**Product**
Three-axis rate turntable for testing inertial navigation units.

**Who needs it, and why**
- Makers of gyros and inertial units, and the institutes that certify them, must turn a unit at known rates about three axes that meet in one point.
- 20 tables a year. This is a premium product: accuracy outranks price.

**The unit under test**
- Up to 20 kg and 400 x 200 x 250 mm. Some units are flat, with a low centre of mass.
- It is held by M6 screws, in patterns that differ from customer to customer.
- At least 20 circuits of 1.5 A run between unit and rack while everything turns.

**Motion**
- Top rates: 200 deg/s on the outer axis, 300 on the middle, 400 on the inner, for hours in one direction.
- Each axis alone reaches its top rate from rest within 2 s.
- All axes run at top rate together, or any one is held still while the others run, without a time limit.
- Smooth turning down to 0.001 deg/s.
- Position error within 10 arc seconds on the outer axis and 20 on the others. Neighbouring axes square within 30.

**Safety and handling**
- After a trip or a power cut, everything is at rest within 5 s.
- While a unit is being fitted, each axis stays put against a 200 N push by hand. The drives must not start in that state.

**Site**
- Indoor laboratory, 15 to 30 °C, IP20, bolted to a concrete floor.
- All moving parts stay within a 1.5 m circle and 1.9 m above the floor.
- At most 700 kg.
- The customer's control cabinet stands apart and joins the table by cables. It takes 220 V and 2 kW, drives the motors from a 300 V link, and supplies 24 V.

---

**What the payload does to everything outside it**

Each frame must swing inside the next, so the payload sets the size of the whole machine. A 400 mm unit needs a 410 mm well. The cradle round it is 504 x 488, and its counterweights sweep a radius of 290. The gimbal's window is therefore 600 wide, which leaves about 10 mm a side. The gimbal is 760 across, the yoke is 830 inside, and the drives bring the width to 1,320. The yoke's cap corners then sweep a circle of 1,345 mm.

A flat table at the roll axis would be simpler than a box. But a 250 mm tall unit would have its centre 125 mm above the axis: 20 x 9.81 x 0.125 = 24.5 N m of dead load. I sink the floor 105 mm below the axis, so that unit's centre lies only 20 mm above it.

Flat units lie low instead. Twelve weights on two rails balance the empty cradle, and more stack on four holes in the end rims. Three tiers of four 0.95 kg weights give 4 x 0.95 x (91 + 129 + 167) = 1,471 kg mm, which balances 20 kg lying 74 mm low.

**An open yoke, not a closed outer frame**

A closed outer frame would be stiffer. But a top beam as deep as the lower one, 202 mm, would reach 1,960 mm above the floor, over the limit, and would stand in the way of loading. The outer frame is therefore a U on a vertical spindle. The axes meet at 1,225 mm. The turning gimbal reaches √(476² + 127²) = 493 mm from there, so it clears the yoke's hub by 40 mm and tops out at 1,718.

**Direct drive on every axis**

A reducer with one arc minute of backlash would let the load float by three times the 20 arc second budget. Each axis therefore has a frameless torque motor straight on its shaft.

Acceleration doesn't size the motors. With estimated inertias of 51, 15.9 and 2.5 kg m², reaching top rate in 2 s takes 89, 42 and 9 N m. Coupling between axes that turn together does size them. With all three at top rate I estimate 170, 82 and 37 N m rms. With roll held and the others at top rate, the roll motor needs about 51. The motors are rated at 199, 120 and 60 N m, with peaks, set by the current, of 440, 330 and 118.

The held roll axis sets two of these sizes. A 55 mm stack, rated at 42 N m, would fall 9 short there, so the roll motor's is 79 mm long: 42 x 79/55 = 60 N m. Against the shorter motor, it and its counterweight and caps add 8.5 kg, some 0.45 m out. That is 8.5 x 0.45² x 3.49 x 5.24 / √2 = 22 of azimuth's 170 N m rms. A 70 mm azimuth stack would give only 155, so that one is 90 mm long, for 155 x 90/70 = 199 N m, and the table stands 20 mm taller for it.

**Measuring a few micrometres**

The azimuth scale is 229 mm across and the other two are 115. At their rims, 10 and 20 arc seconds both come to 5.6 µm. Run-out alone could use that up, so each scale has two opposed readheads, whose mean cancels it. The 26-bit reading gives about 186 steps a second at 0.001 deg/s.

**Bearings that don't rub**

Rubbing seals would spoil the slowest rates. The bearings are greased for life behind seals that don't touch, and narrow gaps and closed caps keep dust out.

The azimuth spindle runs in two 160 mm bore angular-contact bearings, back to back and 148 apart. Their 4.5 kN of preload compares with roughly 3.7 kN of turning weight.

Pitch and roll share one kind of cartridge: a steel sleeve, a pair of 120 mm bore bearings and a hollow trunnion, whose inner end differs between the two axes. The encoder end locates the frame. At the motor end the outer rings can slide 0.6 mm each way. A gimbal 20 K warmer than the yoke grows 760 x 21.5e-6 x 20 = 0.33 mm, so the float takes it.

**Frames, and how they are made**

Yoke, gimbal and cradle are A356 aluminium, because iron would multiply their inertia by about 2.7. Yoke and gimbal are sand cast round cores, with walls of 10 and 9 mm. This gives closed boxes, stiff in torsion, with room for cables. Milled from plate, they would be open channels with lids. Twenty sets a year justify patterns but not dies.

Each axis's seats are ground in line. In the yoke, 0.035 mm over 918 mm is 8 arc seconds. In the gimbal, 0.03 over 750 plus 0.03 over 624 is 18.

The pedestal doesn't turn, so it is cast iron, with 10 mm walls and six gussets to keep its mass down. Six anchors on a 786 mm circle share the 440 N m peak at 187 N each. Twelve M12 screws at 32 kN hold the yoke to the spindle by friction: 12 x 32 kN x 0.12 x 0.107 m = 4.9 kN m.

Spindle and trunnions are turned and ground from 42CrMo4. The flat covers are laser-cut 5052 sheet.

**Endless turning with wires inside**

At 200 deg/s a wound-up cable would take 33 turns in a minute, so each axis has a slip ring in its hollow shaft. All three pass the 26 payload circuits of 2 A. Motor power and feedback leave on the way, and no cable crosses a joint outside. Small boards beside the readheads make 5 V from 24 V locally.

**Balance by dead weight**

On pitch and roll the motor sits at one end of the axis. At the other end the encoder carrier is deliberately steel, and 1 kg plates bolt onto it: six on pitch, one on roll. That is mass with no other job. On roll it spares the pitch motor a dead load. On pitch it asks no less torque, since the azimuth axis is vertical, but it brings the yoke's centre of mass nearer that axis and so lessens the shake.

Roll's cap at the encoder end is cast iron, 7.8 kg against 2.9 for the aluminium one over the motor. Plates alone would have to be six, under caps so deep that they'd pass the yoke's hub by only 10 mm.

**Stopping and holding**

When its coil loses current, a braking unit shorts each motor through resistors. At top rate the axes store 311, 218 and 61 J, and each unit takes 500 J.

For loading, a hand-worked 10 mm pin holds each axis. Pitch is the worst case: 200 N at 476 mm, held at 148 mm, puts 643 N on the pin. With a 23 mm lever that is about 153 N/mm² where the pin leaves its body, and about 177 at the detent groove 10 mm further in, modest, even with half as much again for the notch, for hardened 420 stainless steel, which yields above 1,000. A sensor sees each pin fully back before the amplifiers are enabled. The sockets have 1 mm of play, so the pins stow the axes and don't index them.

**Assembly and service**

The azimuth unit is built on the bench and lowered into the pedestal. The yoke follows, its screws reached through the hub's 250 mm opening. Cradle and gimbal are each lowered beside a first trunnion and pushed onto it, and the second cartridge closes the frame. The turning frames' caps and covers go on once all cables are plugged. The azimuth slip ring draws out upward through the hub, once it is unplugged and unscrewed from below and its drive plate is off.

**Check against the brief**

- Payload size, M6 mounting and circuits: met, with a 410 mm well, 72 threads, and 26 circuits of 2 A.
- Space: met, at 1,345 mm across and 1,718 high.
- Mass: met on estimate. The budget is 500 kg, but the pieces add up to nearer 590, against the 700 allowed. To be weighed.
- Top rates, and 2 s to reach them: the torques suffice on estimated inertias. To be tested.
- All axes at top rate together: within the ratings on estimate, with about 15% in hand on azimuth. To be tested.
- One axis held: not shown. With roll held and the others at top rate, the roll motor needs about 51 N m rms against 60 rated. With pitch held aslant, its motor bears a steady load: up to 2.5 x 6.98 x 3.49 = 61 N m from the spinning cradle, and up to 15.9 x 3.49² / 2 = 97 from the gimbal's pull towards level. They peak at different angles, but together may pass the rated 120. Before release this must be worked out angle by angle, against ratings at standstill, where one winding can take two thirds of the heat. If a motor falls short, its stack must grow. To be tested.
- Slowest rate, position error and squareness: to be tested. What grinding leaves goes into an error map.
- Rest within 5 s: about 4.5 s expected. To be tested.
- Holding for loading: met, with 1 mm of play at the pins.
- Start interlock: to be tested with the cabinet, whose amplifiers must heed the pins' sensors.
- 15 to 30 °C: not shown. The motors' heat under closed caps in a 30 °C room must be worked out before release.
- IP20: met. An open M20 thread through the pedestal's wall would let a 12.5 mm probe in, so there are only four, and their lifting eyes stay in. A second cable slot in the cradle, 13 mm wide, would do the same, so it has only the one, which its 8 mm cable and the plug just above it bar.
- Supply: made for the 300 V link and 24 V. The 2 kW draw is to be tested.
- Cost: not costed.

design.py (build123d, millimetres) builds the pieces and their assembly, and ends with product, the parts list, where each made piece names the folder of its shop programs. Its other words: bodies: what moves as one, the first standing still; joins: how the copies of a body hold; joints: a tree, each at 0 in the pose drawn; stops: copies that meet at the end of a range; followers: pushed along until they touch; springs: their two ends; cables: drawn only; order: each copy with the way it comes from, and how far; show: about six seconds of the product at work; yearly: how many are made in a year; spec: the ratings, loads, sizes and flows of such a product; drives: what moves each axis; tools: tool points with their payload; tolerances: datums, sizes and fits that matter, by piece. Part 1 of 4:

FILE: design.py
"""Three-axis rate table for a 20 kg inertial unit: pedestal, yoke (azimuth), gimbal (pitch) and cradle (roll), each driven directly."""
import math
from functools import cache
from typing import NamedTuple

from build123d import *


# ---------------------------------------------------------------- axes and pose
CENTRE_Z = 1225  # the three axes meet here
PANEL_TURN, PITCH, ROLL = 51, 59, -39
CLOSE, SLIP, LOOSE = 0.01, 0.04, 0.2  # the least play of a ground, a close and a plain pilot, on the diameter
EDGE_R, SEAM = 2, 0.8  # the blend on the frames' edges, and the chamfer at the caps' seams
BREAK, DRAFTED_BREAK = 0.5, 1.2  # the chamfer on cut edges that a hand meets, and on those where a wall's draft takes most of it
ROOT_R = 3  # where ribs and bosses meet a cast wall
SHEET, RECESS = 3.04, 3  # covers, and the recesses that they lie in

# ---------------------------------------------------------------- pedestal
FLANGE_D, FLANGE_H, ANCHOR_R, ANCHOR_D = 850, 46, 393, 22
FACETS, FOOT_FLATS, FACET_LEAN, FOOT_LIP = 12, 678, 1.3, 9
DECK_Z, DECK_D = 418, 656
PEDESTAL_WALL, DECK_T, DECK_RING_T, DECK_BORE = 10, 14, 26, 364
RELIEF_D, RELIEF_H, RIB_T, GUSSET_Z = 730, 28, 8, 130
EYE_Z, EYE_BOSS_D, EYE_BOSS_T = 291, 50, 30
EYE_FACETS = (30, 150, 210, 330)
EYES = {30: 90, -30: 38, -150: 90, 150: 90}  # facet: the ring's turn from level
EARTH_R, EARTH_ANGLES = 375, (-115, 55)
PANEL_Z, PANEL, PANEL_WINDOW, PANEL_PITCH = 176, (166, 232, 9), (136, 196, 12), (152, 106)
SERVICE_FACETS = (-120, 120)  # blank covers of the panel's size
CONNECTOR_SPOTS = {"feedback": (0, -15), "power": (-48, -75), "payload": (48, -75)}
CONNECTOR_FLANGE, CONNECTOR_T, CONNECTOR_PITCH, CONNECTOR_D, CONNECTOR_H, CONNECTOR_TAIL = 34, 3, 26, 27, 20, 18
CONNECTOR_KEYS, PANEL_EARTH_AT, STUD_L = {"power": 100, "feedback": 160, "payload": 220}, (-48, -15), 12  # each kind's second key
BRAKER, BRAKER_FOOT, BRAKER_PITCH, BRAKER_SOCKET_AT = (38, 56, 54), (16, 82, 2), 72, (8, 12)  # a dynamic braking unit
BRAKER_SPOTS = {"Azimuth": (-44, 54), "Pitch": (0, 54), "Roll": (44, 54)}

# ---------------------------------------------------------------- azimuth unit
COLLAR_D, COLLAR_H, COLLAR_SCREW_R, CONE_R, HOUSING_TOP = 444, 27, 209, (198, 168), 36
AZ_BEARING, AZ_SPAN = (160, 240, 38), 148  # 7032 AC 2RZ
AZ_NUT, AZ_PITCH = (160, 195, 32), 3  # KMT 32, with its own locking pins
AZ_INNER_SHOULDER, AZ_OUTER_SHOULDER, BARREL_D, COLLAR_PILOT_H = 178, 226, (280, 274), 8
BARREL_BORE, SHOULDER_LAND = 252, 8  # the barrel is cored out between the seats
COVER_D, COVER_H, COVER_SCREW_R = 330, 12, 131
NECK_D, NECK_H, NECK_MARKS = 294, 22, 36
SPINDLE_FLANGE_D, SPINDLE_SPIGOT, SPINDLE_BORES, YOKE_SCREW_R = 260, (150, 6), (130, 110, 112), 107
AZ_MOTOR, AZ_STATOR_SCREW_R, AZ_ROTOR_SCREW_R = (330, 260, 90), 157.5, 72  # outside, air gap, stack
AZ_ROTOR_BORE, AZ_ROTOR_WEB, AZ_WASHER_T, AZ_DOWEL = 130, 12, 3, (6, 60, 10)  # the dowel's size, and its depth in the spindle
AZ_MOUNT_D, AZ_MOUNT_BORE, AZ_MOUNT_H, AZ_MOUNT_T, AZ_MOUNT_SCREW_R = 344, 302, 77, 14, 128
AZ_NOTCH, AZ_NOTCH_X, AZ_BOARD_FLAT = (84, 58, 8.5), 129, (167, 50)  # the mount's ways in for the readheads, and its flat for the board
AZ_RING, AZ_HUB_H, AZ_HUB_T, AZ_GUTTER, AZ_CARRIER_H = (209, 229, 10), 41, 8, (210, 5), 27
AZ_FLAT_X, AZ_FLAT_H, AZ_SHIM_T = 135, 36, 0.91  # the readhead brackets' seats on the housing
AZ_BRACKET_W, AZ_BRACKET_LEG, AZ_BRACKET_LEDGE, AZ_BRACKET_SCREWS = 40, (12, 34), 5, [(-14, 22), (14, 22)]
# heights above the floor
HUB_Z = 490
UPPER_BEARING_Z = DECK_Z + HOUSING_TOP - 2 - AZ_BEARING[2]
LOWER_BEARING_Z = UPPER_BEARING_Z - AZ_SPAN
HOUSING_FOOT_Z = LOWER_BEARING_Z - 6
AZ_MOTOR_Z = HOUSING_FOOT_Z - AZ_MOUNT_H

# ---------------------------------------------------------------- yoke, from the centre
HEAD_FLATS, CORNER, HEAD_X, HEAD_L, PITCH_CAP_L = 260, 35, 415, 153, 92
ARM_X, ARM_FLARE, YOKE_DEPTH = 555, 13, 190
HUB, HUB_FILLET, HUB_DRAFT, HUB_TOP, HUB_BOTTOM = (300, 330, 10), 35, 1, -533, HUB_Z - CENTRE_Z
HUB_FLAT = HUB[0] / 2 + HUB_FILLET
UPPER_SLOPE, LOWER_SLOPE, UPPER_R, LOWER_R = 12.5, 22.5, 58, 50
YOKE_WALL, HEAD_WALL, HUB_FLOOR, HUB_RIM = 10, 10, 25, 16
HUB_OPENING, HUB_COVER_D, HUB_COVER_SCREW_R, HUB_SEAT_D, YOKE_WASHER = 250, 280, 132.5, 242, (13, 24, 2.5)
HUB_RECESS_D = HUB_COVER_D + 1
ARM_COVERS_Z, ARM_RIB_Z, BEAM_RIB_X, BEAM_RIB_Z = (-220, -440), -330, 260, -610
ARM_RIB_WINDOW, BEAM_RIB_WINDOW = (84, 130, 25), (116, 130, 25)
CAP_SCREW_XY, CAP_BOSS_D, CAP_WALL = 101, 24, 8

# ---------------------------------------------------------------- gimbal, from the centre
GIMBAL_X, GIMBAL_Y, GIMBAL_DEPTH, GIMBAL_SLOPE, GIMBAL_R = 380, 387, 184, 8, 80
WINDOW = (600, 536, 42)
BOSS_FLATS, BOSS_Y, BOSS_L, ROLL_CAP_L = 254, WINDOW[1] / 2, 123, 85
ACCESS, ACCESS_X = (112, 76, 4), 237
ACCESS_WINDOW, ACCESS_PITCH, ACCESS_PAD = (84, 48, 10), (98, 62), (124, 88, 14)
GIMBAL_WALL, GIMBAL_PAD_T, GIMBAL_RIBS_Y, GIMBAL_RIB_WINDOW = 9, 25, (-215, -100, 100, 215), (44, 124, 20)
HATCH, HATCH_WINDOW, HATCH_PITCH = (140, 60, 4), (104, 40, 10), (122, 30)  # under the right side, for the pitch slip ring's plug
CAP_PAD_W, CAP_PAD_H, CAP_BORE_H, CAP_SCREW_Z = 30, 26, 40, 12
INDEX_X, INDEX_Y, INDEX_FOOT, INDEX_BLADE, INDEX_AT = 344, -30, (36, 58, 8), (64, 20, 46), ((9, 15), (28, 15))

# ---------------------------------------------------------------- cradle, from the centre
CRADLE, CRADLE_CORNER, WELL, CRADLE_PAD = (504, 488), 21, (410, 410, 10), (154, 3)
PAYLOAD_PAD, GUTTER, INSERT = (398, 398, 28), 2, (7.3, 12)  # the ground face stands above the cast floor
RIM_Z, FLOOR_Z, KEEL_Z, BOTTOM_Z, BOTTOM_W = 72, -105, -76, -121, 440
POCKET_H, POCKET_R, SIDE_POCKET, END_POCKET = 110, 5, (10, 205, 228), (78, 220, 216)  # from, to, floor
PORT_D, PORT_Y, PORT_Z = 50, 105, -8
FLOOR_HOLE_D, FLOOR_RAYS, FLOOR_GRID = 30, range(50, 231, 45), 74
RIM_Y, SLOT = (CRADLE[1] + WELL[1]) / 4, (28, 13, 55)
SCREW_SEAT, SEAT_NOSE, SEAT_SLOT, SEAT_SUNK = (16, 18), (13.4, 4), (2.5, 2), 0.5
CABLE_POCKET, CRADLE_EARTH_AT, CRADLE_LUG_TURN = (40, 33), (22, -RIM_Y - 13), 74
RAIL, RAIL_X = (46, 400, 20), 228
WEIGHT_D, TRIM_WEIGHT_D, WEIGHT_H, WEIGHT_PITCH, WEIGHTS, TRIM_PLACE = 64, 48, 38, 69, 6, 2
BRACKET, BRACKET_FOOT, BRACKET_T, BRACKET_SCREW_X = (64, 40, 35), 104, 5, 43

# ---------------------------------------------------------------- the cartridge of pitch and roll; levels count outward from the frame's inner face
BEARING, SPACER_L, NUT, NUT_PITCH = (120, 165, 22), 10, (120, 145, 20), 2  # 71924 AC 2RZ and KML 24
TAB_WASHER, TAB, TEETH, KEYWAY = (135, 151, 2), (14, 55), 19, (16, 53, 4.2)  # MBL 24, its tab's width and reach; the keyway's width, floor and corners
INNER_SHOULDER, OUTER_SHOULDER = 132, 154
LIP_T, SEAT_AT, SEAT_D, SHOULDER_D = 8, 54, 190, 234
BEARING_AT, FLOAT = 14, 0.6  # at the motor's end the outer rings may slide so far each way
FLANGE_AT = BEARING_AT + 2 * BEARING[2] + SPACER_L
UNIT_D, UNIT_PILOT, UNIT_PILOT_H, UNIT_L = 228, 196, 4.5, 79  # what bolts onto a sleeve
SLEEVE_SCREW_R, UNIT_SCREW_R, RETAINER_SCREW_R, RETAINER_T, RETAINER_GAP = 105, 107, 89, 6, 1.5  # the gap stays open over the narrowest pair of bearings
END_AT, END_D, END_SPIGOT, END_SCREW_R, TRUNNION_BORE, CABLE_BORE = 95, 115, (95, 5), 52.5, 86, 32
PITCH_NOSE_D, DISC_D, DISC_OUT, ROLL_NOSE_D = 135, 160, 5, 116
PILOT_DEPTH = 7  # of a trunnion's nose in its frame
PITCH_NOSE_AT, ROLL_NOSE_AT = GIMBAL_X - PILOT_DEPTH - HEAD_X, CRADLE[1] / 2 + CRADLE_PAD[1] - PILOT_DEPTH - BOSS_Y
PITCH_FLOOR_T, ROLL_FLOOR_T, PITCH_SCREW_R, ROLL_SCREW_R, DOWEL_R = 12, 29, 34, 47, 48
DOWEL_SLOT = (8, 6 + SLIP, 9)  # radial, so that the pilot centres a trunnion and the dowel only clocks it
WASHER_T, ROTOR_WEB, ROTOR_DOWEL, DOWEL_PLAY = 2, 8, (4, 16, 8), 0.3  # a rotor's dowel only clocks it
PITCH_MOTOR, ROLL_MOTOR, STACK_AT = (230, 170, 120), (200, 150, 79), 32  # outside, air gap, stack; where the stacks begin
PITCH_STATOR_L = STACK_AT + PITCH_MOTOR[2]
ROLL_STATOR_SCREW_R, ROLL_SHELF_T, COIL_CLEARANCE = 95.5, 12, 3
AZ_COIL, PITCH_COIL, ROLL_COIL = (148, 15), (95, 10), (88, 10)  # the coil ends' radius and height
RING, READHEAD, READ_GAP, PLATE_T, PLATE_AT = (95, 115, 10), (17, 36, 16), 0.8, 8, 40
HEAD_BOSS, HEAD_FOOT, HEAD_SLOT, HEAD_SLOTS = (14, 28), (32, 5), (6.5, 4.5), [(19.5, -8), (19.5, 8)]  # a readhead's bracket, from the head's middle
HEAD_WINDOW, HEAD_WINDOW_AT, TOOLING_HOLES = (28, 66, 4.5), (64, 11), [(-50, -60), (50, -60)]
BALANCE_PLATE, BALANCE_GAP, BALANCE_SCREW_R = (180, 226, 12.7), 120, 106  # the gap, in degrees, lets the cables in
BALANCE_STACKS = {"Pitch": (6, -90), "Roll": (1, 0)}  # plates, and where their gap points
BOARD, BOARD_PITCH, BOARD_R, BOARD_LIFT = (70, 38, 1.6), (62, 30), 66, 8
BOARD_PLUGS, PLUG_H = {"line": (-1, 13), "lock": (-20, 13), "left": (-26, -1), "right": (26, -1)}, 8
SLIP_RINGS = {"Azimuth": (80, 421, 42, 19), "Pitch": (60, 126, 24, 44), "Roll": (60, 102, 24, 18)}  # body and its length, neck and its length
EARTH_AT, LUG_T, LUG_BARREL = (0, -88), 1.6, (4.6, 16)
SLIP_FLANGE, AZ_SLIP_FLANGE_T, SLIP_DISC, SLIP_WALL = (12, 5), 8, 8, 9
DRIVE_PIN, DRIVE_HOLE_D = (5.4, 18), 6.4  # the play keeps run-out off the slip ring's own bearings
DRIVE_SLOT = (8.4, DRIVE_HOLE_D)  # radial, for the run-out at the top of the long azimuth slip ring
DRIVE_PIN_R = {axis: sizes[0] / 2 - SLIP_WALL for axis, sizes in SLIP_RINGS.items()}
PLUGS = {"Slip ring plug": (42, 48, 44), "Neck plug": (24, 30, 28), "Motor plug": (18, 22, 34)}  # coupling thread, outside, length
PLUG_PITCH, PLUG_GRIP, SOCKET_NOSE, MOTOR_SOCKET, FLAT_PLUG = 1.5, 10, 12, (24, 30, 24), (20, 9, 12)
GROMMET, CLIP, CLIP_WALL = (11, 16, 21, 2), (40, 20, 14), 2  # bore, hole, lip and its thickness

# ---------------------------------------------------------------- stow locks: the pin runs along +x and leaves the body at x = 0
LOCK, LOCK_BARREL, LOCK_AXIS, LOCK_BORE = (60, 44, 8), (20, 28), 18, 10
LOCK_SCREWS = [(x, y) for x in (-10, -42) for y in (-16, 16)]
LOCK_STROKE, PIN_L, PIN_OUT, LEVER_X, LEVER_D, LEVER_SLOT = 26, 64, 6, -46, 7, 7.4
SENSOR, SENSOR_X, SENSOR_GAP, SENSOR_WAY = (5, 0.5, 15), -55, 0.5, 7  # it sees the pin's tail only while the pin is right back
DETENT_X, BALL_D, GROOVE_R, GROOVE_DEPTH, PLUG_TOP = -10, 4, 2.5, 0.8, 4.3
SPRING, SPRING_COILS, SPRING_FREE = (3.8, 0.5), 5, 7.8  # the detent holds the pin with 9 N
AZ_LOCK_R, LOCK_SET_BACK, SOCKET_AXIS = 262, 6, BOSS_FLATS / 2 + LOCK_AXIS + BOTTOM_Z
RISER_H = HUB_Z - SOCKET_AXIS - LOCK_AXIS - DECK_Z
SOCKET, SOCKET_D, SOCKET_PITCH, AZ_SOCKET_X, ROLL_SOCKET_Y = (34, 44, 37), 11, 28, 231, -235
BUSH_D, BUSH_OUT, BUSH_SHANK, BUSH_Y = 24, 19, (16, 16), HEAD_FLATS / 2 + LOCK_AXIS

PITCHES = {3: 0.5, 4: 0.7, 5: 0.8, 6: 1, 8: 1.25, 12: 1.75, 16: 2, 20: 2.5}
CLEARANCE = {3: 3.4, 4: 4.5, 5: 5.5, 6: 6.6, 8: 9, 12: 13.5}
COUNTERBORE = {3: 6, 5: 9.5, 6: 11, 8: 15}
ON_BASE, UNDER_TOP = (Align.CENTER, Align.CENTER, Align.MIN), (Align.CENTER, Align.CENTER, Align.MAX)


# ================================================================ features that many pieces share
class Holes(NamedTuple):
    """Like holes in one face, whose z points out of the metal. d is drilled to depth; tap is the thread's size."""
    name: str
    face: Plane
    spots: list
    d: float
    depth: float
    through: bool = False
    tap: float = 0
    thread: float = 0
    counterbore: tuple = None
    countersink: float = 0
    reamed: bool = False
    pitch: float = 0


def tapped(name, face, spots, size, thread, through=False, pitch=0):
    pitch = pitch or PITCHES[size]
    return Holes(name, face, spots, round(size - pitch + 0.01, 1), thread if through else math.ceil(thread + 3 * pitch), through, size, thread, pitch=pitch)


def clear(name, face, spots, size, depth, sunk=0, countersunk=False):
    return Holes(name, face, spots, CLEARANCE[size], depth, True, counterbore=(COUNTERBORE[size], sunk) if sunk else None, countersink=2.24 * size * countersunk)


def deburred(holes):
    """The same holes, with their mouths broken."""
    return holes._replace(countersink=(holes.counterbore[0] if holes.counterbore else holes.tap or holes.d) + 2 * BREAK)


def drill(*groups):
    """Cuts holes into the part in hand. A blind hole ends in the drill's point."""
    tools = []
    for h in groups:
        r, end = h.d / 2, -h.depth - 0.1 * h.through
        wall = [(r, end), (0, end if h.through else end - r / math.tan(math.radians(59)))]
        if h.tap:
            wall = [(h.tap / 2, 0.1)] + ([(h.tap / 2, end), (0, end)] if h.thread >= h.depth else [(h.tap / 2, -h.thread), (r, -h.thread), *wall])
        elif h.counterbore:
            wall = [(h.counterbore[0] / 2, 0.1), (h.counterbore[0] / 2, -h.counterbore[1]), (r, -h.counterbore[1]), *wall]
        else:
            wall = [(r, 0.1), *wall]
        if h.countersink:
            mouth = wall[0][0]
            wall = [(h.countersink / 2 + 0.1, 0.1), (mouth, mouth - h.countersink / 2), *wall[1:]]
        tool = Solid.revolve(Face(Wire.make_polygon([(x, 0, z) for x, z in [(0, 0.1), *wall]])), 360, Axis.Z)
        tools += [tool.moved(h.face.location * Pos(spot)) for spot in h.spots]
    if tools:
        add(tools, mode=Mode.SUBTRACT)


def polar(r, angle):
    return r * math.cos(math.radians(angle)), r * math.sin(math.radians(angle))


def circle(r, count, start=0):
    return [polar(r, start + 360 * k / count) for k in range(count)]


def grid(w, h, x=0, y=0):
    return [(x + i * w / 2, y + j * h / 2) for i, j in ((1, 1), (-1, 1), (-1, -1), (1, -1))]


def top(z):
    return Plane.XY.offset(z)


def under(z):
    return Plane((0, 0, z), (1, 0, 0), (0, 0, -1))


def radial(r, angle, z):
    return Plane((*polar(r, angle), z), (*polar(1, angle + 90), 0), (*polar(1, angle), 0))


def broken(profile):
    """The corners of a half section; a third number is the chamfer at that corner."""
    points = []
    for k, (r, z, *edge) in enumerate(profile):
        for other in (profile[k - 1], profile[(k + 1) % len(profile)]) if edge else ():
            share = edge[0] / math.dist((r, z), other[:2])
            points.append((r + (other[0] - r) * share, z + (other[1] - z) * share))
        points += [] if edge else [(r, z)]
    return points


def section(profile):
    return Face(Wire.make_polygon([(r, 0, z) for r, z in broken(profile)]))


def ring(bore, outside, length, edge=0.5):
    return [(r, z, edge) if edge else (r, z) for r, z in ((bore / 2, 0), (outside / 2, 0), (outside / 2, length), (bore / 2, length))]


def octagon_corners(flats, wall=0):
    """The outline of heads, bosses and caps, or of the room inside their wall."""
    a, b = flats / 2 - wall, flats / 2 - CORNER - wall * math.tan(math.radians(22.5))
    return [(a, b), (b, a), (-b, a), (-a, b), (-a, -b), (-b, -a), (b, -a), (a, -b)]


@cache
def octagon(flats, wall=0, bosses=False):
    with BuildSketch() as outline:
        Polygon(*octagon_corners(flats, wall), align=None)
        if wall:
            fillet(outline.vertices(), 8)
        if bosses:
            with Locations(*CAP_SCREWS):
                Circle(CAP_BOSS_D / 2, mode=Mode.SUBTRACT)
            fillet([v for v in outline.vertices() if any(abs(math.dist((v.X, v.Y), spot) - CAP_BOSS_D / 2) < 0.01 for spot in CAP_SCREWS) and abs(v.X) + abs(v.Y) > 2 * CAP_SCREW_XY + 1], 5)
    return outline.sketch


@cache
def rounded(w, h, r):
    with BuildSketch() as outline:
        RectangleRounded(w, h, r)
    return outline.sketch


@cache
def cover_recess(lid):
    """The seat of a flush cover, with its edge broken."""
    w, h, r = lid[0] + 1, lid[1] + 1, lid[2] + 0.5
    with BuildPart() as recess:
        extrude(rounded(w, h, r), -RECESS)
        extrude(rounded(w + 2 * BREAK, h + 2 * BREAK, r + BREAK), -BREAK, taper=45)
    return recess.part


@cache
def access_window(lid=ACCESS, way=ACCESS_WINDOW):
    """The way in for a hand and the cables, with the recess for its flush cover."""
    with BuildPart() as window:
        add(cover_recess(lid))
        extrude(rounded(*way), -ACCESS_PAD[2] - 1)
    return window.part


@cache
def access_pad():
    """The wall is thickened round an access window."""
    w, h, t = ACCESS_PAD
    with BuildPart() as pad:
        extrude(rounded(w + 2 * t, h + 2 * t, t + 6), -t, taper=45)
    return pad.part


@cache
def housing_room(flats, wall, length, bosses=False):
    """The hollow of a head or boss, from its floor up."""
    with BuildPart() as room:
        extrude(octagon(flats, wall, bosses), length)
        fillet(room.faces().sort_by(Axis.Z)[0].edges(), ROOT_R)
    return room.part


def bulkhead(w, h, r):
    """A rib right round a hollow limb, with a window for the cables."""
    with BuildPart() as rib:
        Box(w + 100, h + 100, RIB_T)
        extrude(rounded(w, h, r), RIB_T, both=True, mode=Mode.SUBTRACT)
    return rib.part


def access_taps(face):
    return tapped("access cover screws", face.offset(-RECESS), grid(*ACCESS_PITCH), 3, ACCESS_PAD[2] - RECESS, True)


def sleeve_seat(mouth):
    """The bore for a cartridge: dust lip, pilot and shoulder."""
    return Solid.revolve(section([(0, 0), (mouth / 2, 0), (mouth / 2, LIP_T), (SEAT_D / 2, LIP_T), (SEAT_D / 2, SEAT_AT, 1), (SHOULDER_D / 2, SEAT_AT), (SHOULDER_D / 2, SEAT_AT + 4), (0, SEAT_AT + 4)]), 360, Axis.Z)


def sleeve_taps(face):
    return tapped("sleeve screws", face.offset(SEAT_AT), SLEEVE_SCREWS, 6, 15)


def sensor_way(face, depth):
    return Holes("lock sensor's lead", face, [(SENSOR_X, 0)], SENSOR_WAY, depth, True)


def readhead_r(scale):
    return scale[1] / 2 + READ_GAP + READHEAD[0] / 2


CAP_SCREWS = grid(2 * CAP_SCREW_XY, 2 * CAP_SCREW_XY)
SLEEVE_SCREWS, UNIT_SCREWS, RETAINER_SCREWS = circle(SLEEVE_SCREW_R, 8, 22.5), circle(UNIT_SCREW_R, 6, 30), circle(RETAINER_SCREW_R, 6)
ROTOR_SCREWS, RING_SCREWS = circle(END_SCREW_R, 12, 15), circle(END_SCREW_R, 6, 30)
ROTOR_DOWEL_AT, READHEAD_SCREWS = [polar(END_SCREW_R, 120)], [(0, -READHEAD[1] / 4), (0, READHEAD[1] / 4)]
PITCH_SCREWS, ROLL_SCREWS, DOWEL = circle(PITCH_SCREW_R, 8, 22.5), circle(ROLL_SCREW_R, 6), [(0, -DOWEL_R)]
COLLAR_SCREWS, YOKE_SCREWS, YOKE_DOWEL = circle(COLLAR_SCREW_R, 12), circle(YOKE_SCREW_R, 12, 15), [(YOKE_SCREW_R, 0)]
PANEL_SCREWS = [(x * PANEL_PITCH[0] / 2, y * PANEL_PITCH[1]) for x in (-1, 1) for y in (-1, 0, 1)]


# ================================================================ pedestal
def flats_at(z):
    return FOOT_FLATS - 2 * (z - FLANGE_H) * math.tan(math.radians(FACET_LEAN))


def facet(angle, z):
    """A plane on the facet that lies so far round from the panel's."""
    return Plane((*polar(flats_at(z) / 2, angle - 90), z), (*polar(1, angle), 0), (*polar(1, angle - 90), math.tan(math.radians(FACET_LEAN))))


def facet_outline(z, more=0):
    return Face(Wire.make_polygon([(*spot, z) for spot in circle((flats_at(z) / 2 + more) / math.cos(math.pi / FACETS), FACETS, 180 / FACETS)]))


PANEL_FACE, SERVICE_FACES = facet(0, PANEL_Z), [facet(angle, PANEL_Z) for angle in SERVICE_FACETS]
AZ_LOCK = Plane((0, AZ_LOCK_R, DECK_Z), (0, -1, 0), (0, 0, 1))
ANCHOR_HOLES = Holes("anchor holes", top(FLANGE_H), circle(ANCHOR_R, 6, 30), ANCHOR_D, FLANGE_H, True)
EARTH_HOLES = tapped("earth bolts", top(FLANGE_H), [polar(EARTH_R, a - 90) for a in EARTH_ANGLES], 12, 28)
FLANGE_HOLES = [deburred(ANCHOR_HOLES), Holes("jacking holes", under(0), circle(ANCHOR_R, 6), 17.5, 22),
                deburred(tapped("jacking threads", top(FLANGE_H), circle(ANCHOR_R, 6), 16, 25, True)), EARTH_HOLES]
DECK_HOLES = [tapped("collar screws", top(DECK_Z), COLLAR_SCREWS, 8, DECK_RING_T, True), tapped("lock screws", AZ_LOCK, LOCK_SCREWS, 5, DECK_T, True), sensor_way(AZ_LOCK, DECK_RING_T)]
EYE_HOLES = [deburred(tapped("lifting eye", facet(a, EYE_Z), [(0, 0)], 20, EYE_BOSS_T, True)) for a in EYE_FACETS]
PANEL_TAPS = [tapped("panel screws", face.offset(-RECESS), PANEL_SCREWS, 3, PEDESTAL_WALL - RECESS + 1, True) for face in (PANEL_FACE, *SERVICE_FACES)]


@cache
def pedestal_body():
    with BuildPart() as body:
        extrude(facet_outline(FLANGE_H), DECK_Z - FLANGE_H, taper=FACET_LEAN)
        extrude(facet_outline(FLANGE_H, FOOT_LIP), FOOT_LIP + 2, taper=45)
        revolve(section([(DECK_D / 2, DECK_Z), (DECK_D / 2 + 30, DECK_Z - 30), (DECK_D / 2 + 30, DECK_Z)]), Axis.Z, mode=Mode.SUBTRACT)
    return body.part


@cache
def pedestal_room():
    ceiling = DECK_Z - DECK_T
    with BuildPart() as room:
        extrude(facet_outline(RELIEF_H, -PEDESTAL_WALL), ceiling - RELIEF_H, taper=FACET_LEAN)
        chamfer(room.faces().sort_by(Axis.Z)[-1].edges(), 10)
        revolve(section([(0, 0), (RELIEF_D / 2, 0), (RELIEF_D / 2, RELIEF_H, 5), (0, RELIEF_H)]), Axis.Z)
        revolve(section([(0, ceiling), (0, DECK_Z - DECK_RING_T), (COLLAR_D / 2, DECK_Z - DECK_RING_T), (COLLAR_D / 2 + 12, ceiling)]), Axis.Z, mode=Mode.SUBTRACT)
        inner, toe, outer = DECK_BORE / 2 + 18, FOOT_FLATS / 2 - 14, FOOT_FLATS / 2 + 10
        gusset = Solid.extrude(section([(inner, ceiling), (inner, ceiling - 24), (toe, GUSSET_Z), (outer, GUSSET_Z), (outer, ceiling)]).moved(Pos(0, -RIB_T / 2)), (0, RIB_T, 0))
        with PolarLocations(0, 6, 15):
            add(gusset, mode=Mode.SUBTRACT)
        with Locations(*[facet(a, EYE_Z) for a in EYE_FACETS]):
            Cylinder(EYE_BOSS_D / 2, EYE_BOSS_T, align=UNDER_TOP, mode=Mode.SUBTRACT)
        fillet(room.edges(Select.NEW), ROOT_R)
    return room.part


@cache
def panel_opening():
    with BuildPart() as opening:
        with Locations(PANEL_FACE):
            add(cover_recess(PANEL))
        extrude(PANEL_FACE * rounded(*PANEL_WINDOW), -PEDESTAL_WALL - 1)
    return opening.part


def make_pedestal():
    with BuildPart() as pedestal:
        revolve(section([(0, 0), (FLANGE_D / 2, 0, BREAK), (FLANGE_D / 2, FLANGE_H, 2), (0, FLANGE_H)]), Axis.Z)
        add(pedestal_body())
        add(pedestal_room(), mode=Mode.SUBTRACT)
        revolve(section([(0, DECK_Z), (DECK_BORE / 2 + 1, DECK_Z), (DECK_BORE / 2, DECK_Z - 1), (DECK_BORE / 2, DECK_Z - DECK_RING_T), (0, DECK_Z - DECK_RING_T)]), Axis.Z, mode=Mode.SUBTRACT)
        with Locations(*[Rot(0, 0, angle) for angle in (0, *SERVICE_FACETS)]):
            add(panel_opening(), mode=Mode.SUBTRACT)
        drill(*FLANGE_HOLES, *DECK_HOLES, *EYE_HOLES, *PANEL_TAPS)
    return pedestal.part


BRAKER_STUDS = [(x, y + end * BRAKER_PITCH / 2) for x, y in BRAKER_SPOTS.values() for end in (1, -1)]
PANEL_HOLES = [clear("panel screws", top(SHEET), PANEL_SCREWS, 3, SHEET),
               Holes("connectors", top(SHEET), list(CONNECTOR_SPOTS.values()), 24, SHEET, True),
               tapped("connector screws", top(SHEET), [s for at in CONNECTOR_SPOTS.values() for s in grid(CONNECTOR_PITCH, CONNECTOR_PITCH, *at)], 3, SHEET, True),
               Holes("clinch studs", top(SHEET), [PANEL_EARTH_AT, *BRAKER_STUDS], 4, SHEET, True)]
SERVICE_COVER_HOLES = [clear("screws", top(SHEET), PANEL_SCREWS, 3, SHEET, countersunk=True)]


def make_connector_panel():
    with BuildPart() as panel:
        extrude(rounded(*PANEL), SHEET)
        drill(*PANEL_HOLES)
    return panel.part


def make_service_cover():  # behind each a hand reaches one readhead, the scale and the slip ring's plug
    with BuildPart() as cover:
        extrude(rounded(*PANEL), SHEET)
        drill(*SERVICE_COVER_HOLES)
    return cover.part


# ================================================================ azimuth unit
AZ_R, AZ_OUTER_R, AZ_WIDTH = AZ_BEARING[0] / 2, AZ_BEARING[1] / 2, AZ_BEARING[2]
AZ_COVER_SCREWS, AZ_MOUNT_SCREWS = circle(COVER_SCREW_R, 6), circle(AZ_MOUNT_SCREW_R, 8, 22.5)
AZ_STATOR_SCREWS, AZ_CARRIER_SCREWS = circle(AZ_STATOR_SCREW_R, 8, 22.5), circle(AZ_STATOR_SCREW_R, 4, 45)
AZ_ROTOR_SCREWS, AZ_RING_SCREWS = circle(AZ_ROTOR_SCREW_R, 12, 15), circle((AZ_RING[0] + AZ_RING[1]) / 4, 12)
AZ_DOWEL_AT, AZ_HEAD_ANGLES = [(AZ_ROTOR_SCREW_R, 0)], (0, 180)
DRIVE_PLATE_SCREWS = circle((SPINDLE_SPIGOT[0] + SPINDLE_BORES[0]) / 4, 3)

HOUSING_FOOT, UPPER_SEAT, LOWER_SEAT = HOUSING_FOOT_Z - DECK_Z, UPPER_BEARING_Z - DECK_Z, LOWER_BEARING_Z + AZ_WIDTH - DECK_Z
BARREL_CORE = [(AZ_OUTER_SHOULDER / 2, UPPER_SEAT - SHOULDER_LAND), (BARREL_BORE / 2, UPPER_SEAT - SHOULDER_LAND, 10), (BARREL_BORE / 2, LOWER_SEAT + SHOULDER_LAND, 10), (AZ_OUTER_SHOULDER / 2, LOWER_SEAT + SHOULDER_LAND)]
HOUSING = [(AZ_OUTER_R, HOUSING_FOOT, 1), (BARREL_D[1] / 2, HOUSING_FOOT, BREAK), (BARREL_D[0] / 2, -COLLAR_PILOT_H, 6), ((DECK_BORE - LOOSE) / 2, -COLLAR_PILOT_H, 1),
           ((DECK_BORE - LOOSE) / 2, 0), (COLLAR_D / 2, 0, BREAK), (COLLAR_D / 2, COLLAR_H, 2), (CONE_R[0], COLLAR_H), (CONE_R[1], HOUSING_TOP), (AZ_OUTER_R, HOUSING_TOP, 1),
           (AZ_OUTER_R, UPPER_SEAT), (AZ_OUTER_SHOULDER / 2, UPPER_SEAT), *BARREL_CORE, (AZ_OUTER_SHOULDER / 2, LOWER_SEAT), (AZ_OUTER_R, LOWER_SEAT)]
AZ_FLATS = [radial(AZ_FLAT_X, angle, HOUSING_FOOT) for angle in AZ_HEAD_ANGLES]
HOUSING_HOLES = [deburred(clear("collar screws", top(COLLAR_H), COLLAR_SCREWS, 8, COLLAR_H, 9)), tapped("cover screws", top(HOUSING_TOP), AZ_COVER_SCREWS, 5, 15),
                 tapped("motor mount screws", under(HOUSING_FOOT), AZ_MOUNT_SCREWS, 6, 14), *[tapped("readhead bracket screws", flat, AZ_BRACKET_SCREWS, 5, 8.5) for flat in AZ_FLATS]]


def make_azimuth_housing():
    with BuildPart() as housing:
        revolve(section(HOUSING), Axis.Z)
        with Locations(*AZ_FLATS):
            Box(AZ_NOTCH[0], AZ_FLAT_H, 10, align=(Align.CENTER, Align.MIN, Align.MIN), mode=Mode.SUBTRACT)
        drill(*HOUSING_HOLES)
    return housing.part


SPINDLE_SEATS = [z - HUB_Z for z in (UPPER_BEARING_Z + AZ_WIDTH, UPPER_BEARING_Z - 2, LOWER_BEARING_Z + AZ_WIDTH + 2, LOWER_BEARING_Z + 3)]
SPINDLE_THREAD = (SPINDLE_SEATS[3] - 8, LOWER_BEARING_Z - AZ_NUT[2] - 3 - HUB_Z)
SPINDLE_SHOULDER = AZ_MOTOR_Z + AZ_WASHER_T + AZ_HUB_H - HUB_Z
SPINDLE_END = AZ_MOTOR_Z - AZ_ROTOR_WEB - HUB_Z
SPINDLE = [(SPINDLE_BORES[2] / 2, SPINDLE_END, 1), ((AZ_ROTOR_BORE - CLOSE) / 2, SPINDLE_END, 1), ((AZ_ROTOR_BORE - CLOSE) / 2, SPINDLE_SHOULDER), (AZ_R - 2, SPINDLE_SHOULDER),
           (AZ_R - 2, SPINDLE_THREAD[1] - 2), (AZ_R, SPINDLE_THREAD[1]), (AZ_R, SPINDLE_THREAD[0]), (AZ_R - 2.5, SPINDLE_THREAD[0]), (AZ_R - 2.5, SPINDLE_SEATS[3]),
           (AZ_R, SPINDLE_SEATS[3]), (AZ_R, SPINDLE_SEATS[0]), (AZ_INNER_SHOULDER / 2, SPINDLE_SEATS[0]), (AZ_INNER_SHOULDER / 2, -NECK_H),
           ((SPINDLE_FLANGE_D - LOOSE) / 2, -NECK_H, 1), ((SPINDLE_FLANGE_D - LOOSE) / 2, 0, 1), ((SPINDLE_SPIGOT[0] - CLOSE) / 2, 0), ((SPINDLE_SPIGOT[0] - CLOSE) / 2, SPINDLE_SPIGOT[1], 1),
           (SPINDLE_BORES[0] / 2, SPINDLE_SPIGOT[1], 1), (SPINDLE_BORES[0] / 2, -135), (SPINDLE_BORES[1] / 2, -145), (SPINDLE_BORES[1] / 2, SPINDLE_END + 81), (SPINDLE_BORES[2] / 2, SPINDLE_END + 80)]
SPINDLE_HOLES = [tapped("yoke screws", top(0), YOKE_SCREWS, 12, NECK_H, True), Holes("yoke dowel", top(0), YOKE_DOWEL, 8, 13, reamed=True),
                 tapped("drive plate screws", top(SPINDLE_SPIGOT[1]), DRIVE_PLATE_SCREWS, 4, 11), tapped("rotor screws", under(SPINDLE_SHOULDER), AZ_ROTOR_SCREWS, 6, 16),
                 Holes("rotor dowel", under(SPINDLE_SHOULDER), AZ_DOWEL_AT, AZ_DOWEL[0], AZ_DOWEL[2] + 1, reamed=True)]


def make_spindle():
    with BuildPart() as spindle:
        revolve(section(SPINDLE), Axis.Z)
        drill(*SPINDLE_HOLES)
    return spindle.part


AZ_SPACER = ring(AZ_BEARING[0] + 0.2, AZ_INNER_SHOULDER, AZ_SPAN - AZ_WIDTH, 1)


# The bearings stand back to back, and are matched for 4.5 kN of preload between spacers of one length.
def make_azimuth_spacer():  # ground to the measured distance between its housing's shoulders, plus what the rings' fits take up, within 0.003
    with BuildPart() as spacer:
        revolve(section(AZ_SPACER), Axis.Z)
    return spacer.part


BEARING_COVER = [(AZ_INNER_SHOULDER / 2 + 0.5, -1.5, 0.5), (AZ_OUTER_R - 0.05, -1.5, 0.5), (AZ_OUTER_R - 0.05, 0), (COVER_D / 2, 0, 0.5), (COVER_D / 2, 4),
                 (NECK_D / 2 + 2, COVER_H), (AZ_INNER_SHOULDER / 2 + 0.5, COVER_H, 0.5)]
BEARING_COVER_HOLES = [clear("cover screws", top(COVER_H), AZ_COVER_SCREWS, 5, COVER_H, countersunk=True)]


def make_bearing_cover():
    with BuildPart() as cover:
        revolve(section(BEARING_COVER), Axis.Z)
        drill(*BEARING_COVER_HOLES)
    return cover.part


NECK_RING = ring(SPINDLE_FLANGE_D, NECK_D, NECK_H - 1)
NECK_ANGLES = [360 * k / NECK_MARKS for k in range(NECK_MARKS)]
NECK_SCREW_HOLES = [tapped("set screw", radial(NECK_D / 2, a, NECK_H / 2), [(0, 0)], 4, (NECK_D - SPINDLE_FLANGE_D) / 2 + 0.5, True) for a in NECK_ANGLES if a % 120 == 90]
NECK_MARK_HOLES = [Holes("ten-degree mark", radial(NECK_D / 2, a, NECK_H / 2), [(0, 0)], 4, 1) for a in NECK_ANGLES if a % 120 != 90]


def make_neck_ring():  # the azimuth dial, read against the lock's pin; three of its marks are the set screws that zero it
    with BuildPart() as dial:
        revolve(section(NECK_RING), Axis.Z)
        drill(*NECK_SCREW_HOLES, *NECK_MARK_HOLES)
    return dial.part


# The pieces under the housing are drawn with z pointing away from the bearings, as those of the cartridges are.
AZ_MOUNT_LIP = AZ_NUT[1] / 2 + 1.5
AZ_MOUNT = [(AZ_MOUNT_LIP, -5.5, 1), (AZ_OUTER_R - SLIP / 2, -5.5, 1), (AZ_OUTER_R - SLIP / 2, 0), (AZ_MOUNT_D / 2, 0, 2), (AZ_MOUNT_D / 2, AZ_MOUNT_H + 5, 1), (AZ_MOTOR[0] / 2, AZ_MOUNT_H + 5, 1),
            (AZ_MOTOR[0] / 2, AZ_MOUNT_H), (AZ_MOUNT_BORE / 2, AZ_MOUNT_H), (AZ_MOUNT_BORE / 2, AZ_MOUNT_T, 2), (AZ_MOUNT_LIP, AZ_MOUNT_T, 1)]
AZ_BOARD_FACE = radial(AZ_BOARD_FLAT[0], 90, AZ_BOARD_FLAT[1] / 2)
AZ_MOUNT_HOLES = [clear("housing screws", top(AZ_MOUNT_T), AZ_MOUNT_SCREWS, 6, AZ_MOUNT_T), tapped("stator and carrier screws", top(AZ_MOUNT_H), AZ_STATOR_SCREWS + AZ_CARRIER_SCREWS, 6, 19),
                  tapped("board screws", AZ_BOARD_FACE, grid(*BOARD_PITCH), 3, 8)]


def make_azimuth_motor_mount():
    width, depth, corner = AZ_NOTCH
    with BuildPart() as mount:
        revolve(section(AZ_MOUNT), Axis.Z)
        with BuildSketch():
            with PolarLocations(AZ_NOTCH_X + width / 2, len(AZ_HEAD_ANGLES)):
                RectangleRounded(width, width, corner)
        extrude(amount=depth, mode=Mode.SUBTRACT)
        with Locations(AZ_BOARD_FACE):
            Box(AZ_MOUNT_D, AZ_BOARD_FLAT[1], 10, align=ON_BASE, mode=Mode.SUBTRACT)
        drill(*AZ_MOUNT_HOLES)
    return mount.part


def az_rotor_holes(t):
    """The screws and the dowel pass rotor, washer and hub alike."""
    return [clear("rotor screws", top(t), AZ_ROTOR_SCREWS, 6, t), Holes("dowel", top(t), AZ_DOWEL_AT, AZ_DOWEL[0] + DOWEL_PLAY, t, True)]


AZ_WASHER = ring(AZ_ROTOR_BORE + 1, AZ_BEARING[0] - 2, AZ_WASHER_T, 0)
AZ_WASHER_HOLES = az_rotor_holes(AZ_WASHER_T)


def make_azimuth_rotor_washer():  # ground to centre the magnets in the stack
    with BuildPart() as washer:
        revolve(section(AZ_WASHER), Axis.Z)
        drill(*AZ_WASHER_HOLES)
    return washer.part


AZ_HUB = [(AZ_ROTOR_BORE / 2, 0, 1), (AZ_GUTTER[0] / 2, 0), (AZ_GUTTER[0] / 2, -AZ_GUTTER[1], 0.5), (AZ_RING[1] / 2 - 0.5, -AZ_GUTTER[1], 1), (AZ_RING[1] / 2 - 0.5, AZ_HUB_T), ((AZ_RING[0] - CLOSE) / 2, AZ_HUB_T),
          ((AZ_RING[0] - CLOSE) / 2, AZ_HUB_T + 5, 1), (AZ_R - 1, AZ_HUB_T + 5), (AZ_R - 1, AZ_HUB_H, 0.5), (AZ_ROTOR_BORE / 2, AZ_HUB_H, 0.5)]
AZ_HUB_HOLES = [*az_rotor_holes(AZ_HUB_H), tapped("ring screws", top(AZ_HUB_T), AZ_RING_SCREWS, 3, 8)]


def make_azimuth_encoder_hub():  # steel, like its ring; the rim on its top catches what drips from the bearings
    with BuildPart() as hub:
        revolve(section(AZ_HUB), Axis.Z)
        drill(*AZ_HUB_HOLES)
    return hub.part


# Shim and bracket are drawn on their seat: y points up from the housing's foot, z outward.
AZ_HEAD_AT = (AZ_HUB_H + AZ_WASHER_T - AZ_MOUNT_H - AZ_HUB_T + (READHEAD[2] - AZ_RING[2]) / 2, readhead_r(AZ_RING) - AZ_FLAT_X - AZ_SHIM_T)
HEAD_SEAT_T = PLATE_T + HEAD_FOOT[1]
AZ_HEAD_FACE = Plane((0, *AZ_HEAD_AT), (0, 0, 1), (0, 1, 0))
AZ_BRACKET_STEPS = [(AZ_BRACKET_LEG[1], 0), (0, -AZ_BRACKET_LEDGE), (AZ_HEAD_AT[0] + HEAD_SEAT_T, AZ_HEAD_AT[1] - HEAD_BOSS[0] / 2)]  # the top and the inner face of leg, ledge and toe
AZ_BRACKET_HOLES = [clear("housing screws", top(AZ_BRACKET_LEG[0]), AZ_BRACKET_SCREWS, 5, AZ_BRACKET_LEG[0]), clear("readhead screws", AZ_HEAD_FACE.offset(HEAD_SEAT_T), READHEAD_SCREWS, 3, HEAD_SEAT_T)]
AZ_SHIM, AZ_SHIM_Y = (AZ_BRACKET_W, AZ_BRACKET_LEG[1] - 2, 1), AZ_BRACKET_LEG[1] / 2 + 1
AZ_SHIM_HOLES = [clear("screws", top(AZ_SHIM_T), AZ_BRACKET_SCREWS, 5, AZ_SHIM_T)]


def make_azimuth_readhead_bracket():  # its ledge lies against the housing's ground foot, which sets the head's height and squares it
    with BuildPart() as bracket:
        for upper, inner in AZ_BRACKET_STEPS:
            with Locations((0, AZ_HEAD_AT[0], inner)):
                Box(AZ_BRACKET_W, upper - AZ_HEAD_AT[0], AZ_BRACKET_LEG[0] - inner, align=(Align.CENTER, Align.MIN, Align.MIN))
        drill(*AZ_BRACKET_HOLES)
    return bracket.part


def make_readhead_shim():  # its thickness is picked with a feeler in the read gap
    with BuildPart() as shim:
        extrude(Pos(0, AZ_SHIM_Y) * rounded(*AZ_SHIM), AZ_SHIM_T)
        drill(*AZ_SHIM_HOLES)
    return shim.part


def slip_screws(axis):
    return circle((SLIP_RINGS[axis][0] + SLIP_FLANGE[0]) / 2, 4, 45)


def earth_tap(level):
    return tapped("earth screw", top(level), [EARTH_AT], 4, PLATE_T, True)


AZ_CARRIER = [(AZ_MOTOR[0] / 2, -4, 1), (AZ_MOUNT_D / 2, -4, 1), (AZ_MOUNT_D / 2, AZ_CARRIER_H, 2), (SLIP_RINGS["Azimuth"][0] / 2, AZ_CARRIER_H, 1), (SLIP_RINGS["Azimuth"][0] / 2, AZ_CARRIER_H - PLATE_T, 1),
              (AZ_MOUNT_BORE / 2, AZ_CARRIER_H - PLATE_T, 2), (AZ_MOUNT_BORE / 2, 0), (AZ_MOTOR[0] / 2, 0)]
AZ_MOTOR_LEAD = polar(138, 120)
AZ_CARRIER_HOLES = [clear("mount screws", top(AZ_CARRIER_H), AZ_CARRIER_SCREWS, 6, AZ_CARRIER_H), clear("slip ring screws", top(AZ_CARRIER_H), slip_screws("Azimuth"), 4, PLATE_T),
                    earth_tap(AZ_CARRIER_H), Holes("motor cable", top(AZ_CARRIER_H), [AZ_MOTOR_LEAD], GROMMET[1], PLATE_T, True)]


def make_azimuth_carrier():  # closes the motor and carries the slip ring
    with BuildPart() as carrier:
        revolve(section(AZ_CARRIER), Axis.Z)
        drill(*AZ_CARRIER_HOLES)
    return carrier.part


DRIVE_PLATE_D = SPINDLE_SPIGOT[0] - 1
DRIVE_PLATE_HOLES = [clear("screws", top(SHEET), DRIVE_PLATE_SCREWS, 4, SHEET), Holes("slip ring neck", top(SHEET), [(0, 0)], SLIP_RINGS["Azimuth"][2] + 4, SHEET, True)]


def make_drive_plate():  # takes the azimuth slip ring's rotor round
    with BuildPart() as plate:
        Cylinder(DRIVE_PLATE_D / 2, SHEET, align=ON_BASE)
        with BuildSketch():
            with Locations((DRIVE_PIN_R["Azimuth"], 0)):
                SlotOverall(*DRIVE_SLOT)
        extrude(amount=SHEET, mode=Mode.SUBTRACT)
        drill(*DRIVE_PLATE_HOLES)
    return plate.part


# ================================================================ yoke
HEADS = {side: Plane((side * HEAD_X, 0, 0), (0, side, 0), (side, 0, 0)) for side in (1, -1)}
ARM_WINDOWS = [Plane((side * ARM_X, 0, z), (0, 0, 1), (side, 0, 0)) for side in (1, -1) for z in ARM_COVERS_Z]

PITCH_LOCK = Plane((HEAD_X + LOCK_SET_BACK, HEAD_FLATS / 2, 0), (-1, 0, 0), (0, 1, 0))
AZ_SOCKET = Plane((AZ_SOCKET_X, 0, HUB_BOTTOM), (1, 0, 0), (0, 0, -1))
SOCKET_SCREWS, HUB_COVER_SCREWS = [(0, -SOCKET_PITCH / 2), (0, SOCKET_PITCH / 2)], circle(HUB_COVER_SCREW_R, 6, 30)
HUB_HOLES = [clear("spindle screws", under(HUB_BOTTOM), YOKE_SCREWS, 12, HUB_FLOOR), Holes("spindle dowel", under(HUB_BOTTOM), YOKE_DOWEL, 8, HUB_FLOOR, True, reamed=True),
             tapped("socket block screws", AZ_SOCKET, SOCKET_SCREWS, 6, 14)]
HUB_COVER_TAPS = tapped("hub cover screws", top(HUB_TOP - RECESS), HUB_COVER_SCREWS, 3, 8)
PITCH_LOCK_HOLES = [tapped("lock screws", PITCH_LOCK, LOCK_SCREWS, 5, 14), sensor_way(PITCH_LOCK, HEAD_WALL + ROOT_R)]


def cap_taps(head):
    return tapped("cap screws", head.offset(HEAD_L), CAP_SCREWS, 6, 17)


@cache
def yoke_outline(wall=0):
    """The U, seen from the front; with wall, the room inside it."""
    def slope(angle, x):
        return (x - HUB_FLAT) * math.tan(math.radians(angle))
    neck = -HEAD_FLATS / 2
    half = [(HUB_FLAT, HUB_BOTTOM), (ARM_X, HUB_BOTTOM + slope(LOWER_SLOPE, ARM_X)), (ARM_X, neck + 14), (HEAD_X, neck + 14), (HEAD_X, HUB_TOP + slope(UPPER_SLOPE, HEAD_X)), (HUB_FLAT, HUB_TOP)]
    with BuildSketch() as outline:
        Polygon(*half, *[(-x, z) for x, z in reversed(half)], align=None)
        for (x, z), radius in ((half[1], LOWER_R), (half[4], UPPER_R)):
            fillet([v for v in outline.vertices() if math.dist((abs(v.X), v.Y), (x, z)) < 1], radius)
        if wall:
            offset(amount=-wall, kind=Kind.INTERSECTION)
    return outline.sketch


@cache
def hub_plan(wall=0):
    """The hub from above. Its cheeks have the mould's draft."""
    x, y, root = HUB[0] / 2 - wall, HUB[1] / 2 - wall, YOKE_DEPTH / 2 - wall
    quarter = [(HUB_FLAT + 10, root), (x, root), (x - (y - root) * math.tan(math.radians(HUB_DRAFT)), y)]
    half = quarter + [(-a, b) for a, b in reversed(quarter)]
    with BuildSketch() as plan:
        Polygon(*half, *[(-a, -b) for a, b in half], align=None)
        for corner, radius in ((quarter[1], HUB_FILLET), (quarter[2], HUB[2])):
            fillet([v for v in plan.vertices() if math.dist((abs(v.X), abs(v.Y)), corner) < 1], radius)
        Rectangle(2 * (HUB_FLAT - wall), HUB[1] + 2, mode=Mode.INTERSECT)
    return plan.sketch


@cache
def flared_outline():
    """The U with the flares by which its arms widen to the heads' ends."""
    neck = -HEAD_FLATS / 2
    flare = [(ARM_X - 5, neck - ARM_FLARE - 5), (ARM_X + ARM_FLARE, neck), (ARM_X + ARM_FLARE, neck + 14), (ARM_X - 5, neck + 14)]
    with BuildSketch() as outline:
        add(yoke_outline())
        for side in HEADS:
            Polygon(*[(side * x, z) for x, z in flare][::side], align=None)
    return outline.sketch


SOCKET_PAD = [(HUB_FLAT - 5, HUB_BOTTOM), (AZ_SOCKET_X + 20, HUB_BOTTOM), (AZ_SOCKET_X + 22, HUB_BOTTOM + 32), (HUB_FLAT - 5, HUB_BOTTOM + 5)]
SOCKET_PAD_W = SOCKET[1] + 4


@cache
def yoke_room():
    with BuildPart() as room:
        extrude(Plane.XZ * yoke_outline(YOKE_WALL), YOKE_DEPTH / 2 - YOKE_WALL, both=True)
        fillet([e for end in (0, -1) for e in room.faces().sort_by(Axis.Y)[end].edges()], 5)
        extrude(top(HUB_BOTTOM + YOKE_WALL) * hub_plan(YOKE_WALL), HUB_TOP - HUB_BOTTOM - 2 * YOKE_WALL)
        with Locations((0, 0, HUB_BOTTOM)):  # floor
            Cone(HUB_SEAT_D / 2 + 26, HUB_SEAT_D / 2 + 4, HUB_FLOOR + 3, align=ON_BASE, mode=Mode.SUBTRACT)
        with Locations((0, 0, HUB_TOP)):  # rim of the opening
            Cone(HUB_COVER_D / 2 - 1, HUB_COVER_D / 2 + 8, HUB_RIM, align=UNDER_TOP, mode=Mode.SUBTRACT)
        with Locations(*ARM_WINDOWS):
            add(access_pad(), mode=Mode.SUBTRACT)
        with Locations(*[(side * (ARM_X + HEAD_X) / 2, 0, ARM_RIB_Z) for side in HEADS]):
            add(bulkhead(*ARM_RIB_WINDOW), mode=Mode.SUBTRACT)
        fillet(room.edges(Select.NEW), ROOT_R)
        with Locations(*[Plane((side * BEAM_RIB_X, 0, BEAM_RIB_Z), (0, 0, 1), (1, 0, 0)) for side in HEADS]):
            add(bulkhead(*BEAM_RIB_WINDOW), mode=Mode.SUBTRACT)
        fillet(room.edges(Select.NEW), ROOT_R)
        for head in HEADS.values():
            with Locations(head.offset(SEAT_AT + 3)):
                add(housing_room(HEAD_FLATS, HEAD_WALL, HEAD_L - SEAT_AT - 3, True))
            with Locations(head * Pos(0, -HEAD_FLATS / 2 + 5, SEAT_AT + 6)):  # cable way from the arm into the head
                Box(160, 20, ARM_X - HEAD_X - YOKE_WALL - SEAT_AT - 8, align=ON_BASE)
    return room.part


def hub_body():
    with BuildPart() as hub:
        extrude(top(HUB_BOTTOM) * hub_plan(), HUB_TOP - HUB_BOTTOM)
        chamfer([e for end in (0, -1) for e in hub.faces().sort_by(Axis.Z)[end].edges() if abs(e.center().Y) > 1], BREAK)
    return hub.part


def head_body():
    with BuildPart() as head:
        extrude(octagon(HEAD_FLATS), HEAD_L)
        chamfer(head.faces().sort_by(Axis.Z)[-1].edges().sort_by(Axis.Y)[1:], DRAFTED_BREAK)  # the lowest edge runs into the arm's flare
    return head.part


def socket_pad():
    with BuildPart() as pad:
        with BuildSketch(Plane.XZ):
            Polygon(*SOCKET_PAD, align=None)
        extrude(amount=SOCKET_PAD_W / 2, both=True)
        chamfer(pad.faces().sort_by(Axis.Z)[0].edges().sort_by(Axis.X)[1:], BREAK)
    return pad.part


def make_yoke():
    with BuildPart() as yoke:
        extrude(Plane.XZ * flared_outline(), YOKE_DEPTH / 2, both=True)
        fillet([e for end in (0, -1) for e in yoke.faces().sort_by(Axis.Y)[end].edges()], EDGE_R)
        add(hub_body())
        with Locations(*HEADS.values()):
            add(head_body())
        add(socket_pad())
        add(yoke_room(), mode=Mode.SUBTRACT)
        pilot, seat = SPINDLE_SPIGOT[0] / 2, HUB_BOTTOM + HUB_FLOOR
        revolve(section([(0, HUB_BOTTOM), (pilot + 1, HUB_BOTTOM), (pilot, HUB_BOTTOM + 1), (pilot, seat), (HUB_SEAT_D / 2, seat), (HUB_SEAT_D / 2, seat + 4), (0, seat + 4)]), Axis.Z, mode=Mode.SUBTRACT)
        with Locations((0, 0, HUB_TOP)):
            Cylinder(HUB_OPENING / 2, HUB_RIM, align=UNDER_TOP, mode=Mode.SUBTRACT)
            Cylinder(HUB_RECESS_D / 2, RECESS, align=UNDER_TOP, mode=Mode.SUBTRACT)
            Cone(HUB_RECESS_D / 2, HUB_RECESS_D / 2 + BREAK, BREAK, align=UNDER_TOP, mode=Mode.SUBTRACT)
        with Locations(*HEADS.values()):
            add(sleeve_seat(DISC_D + 2), mode=Mode.SUBTRACT)
        with Locations(*ARM_WINDOWS):
            add(access_window(), mode=Mode.SUBTRACT)
        drill(*HUB_HOLES, HUB_COVER_TAPS, *PITCH_LOCK_HOLES, *map(sleeve_taps, HEADS.values()), *map(cap_taps, HEADS.values()), *map(access_taps, ARM_WINDOWS))
    return yoke.part


HUB_COVER_HOLES = [clear("screws", top(SHEET), HUB_COVER_SCREWS, 3, SHEET, countersunk=True)]
ACCESS_COVER_HOLES = [clear("screws", top(SHEET), grid(*ACCESS_PITCH), 3, SHEET, countersunk=True)]


def make_hub_cover():
    with BuildPart() as cover:
        Cylinder(HUB_COVER_D / 2, SHEET, align=ON_BASE)
        drill(*HUB_COVER_HOLES)
    return cover.part
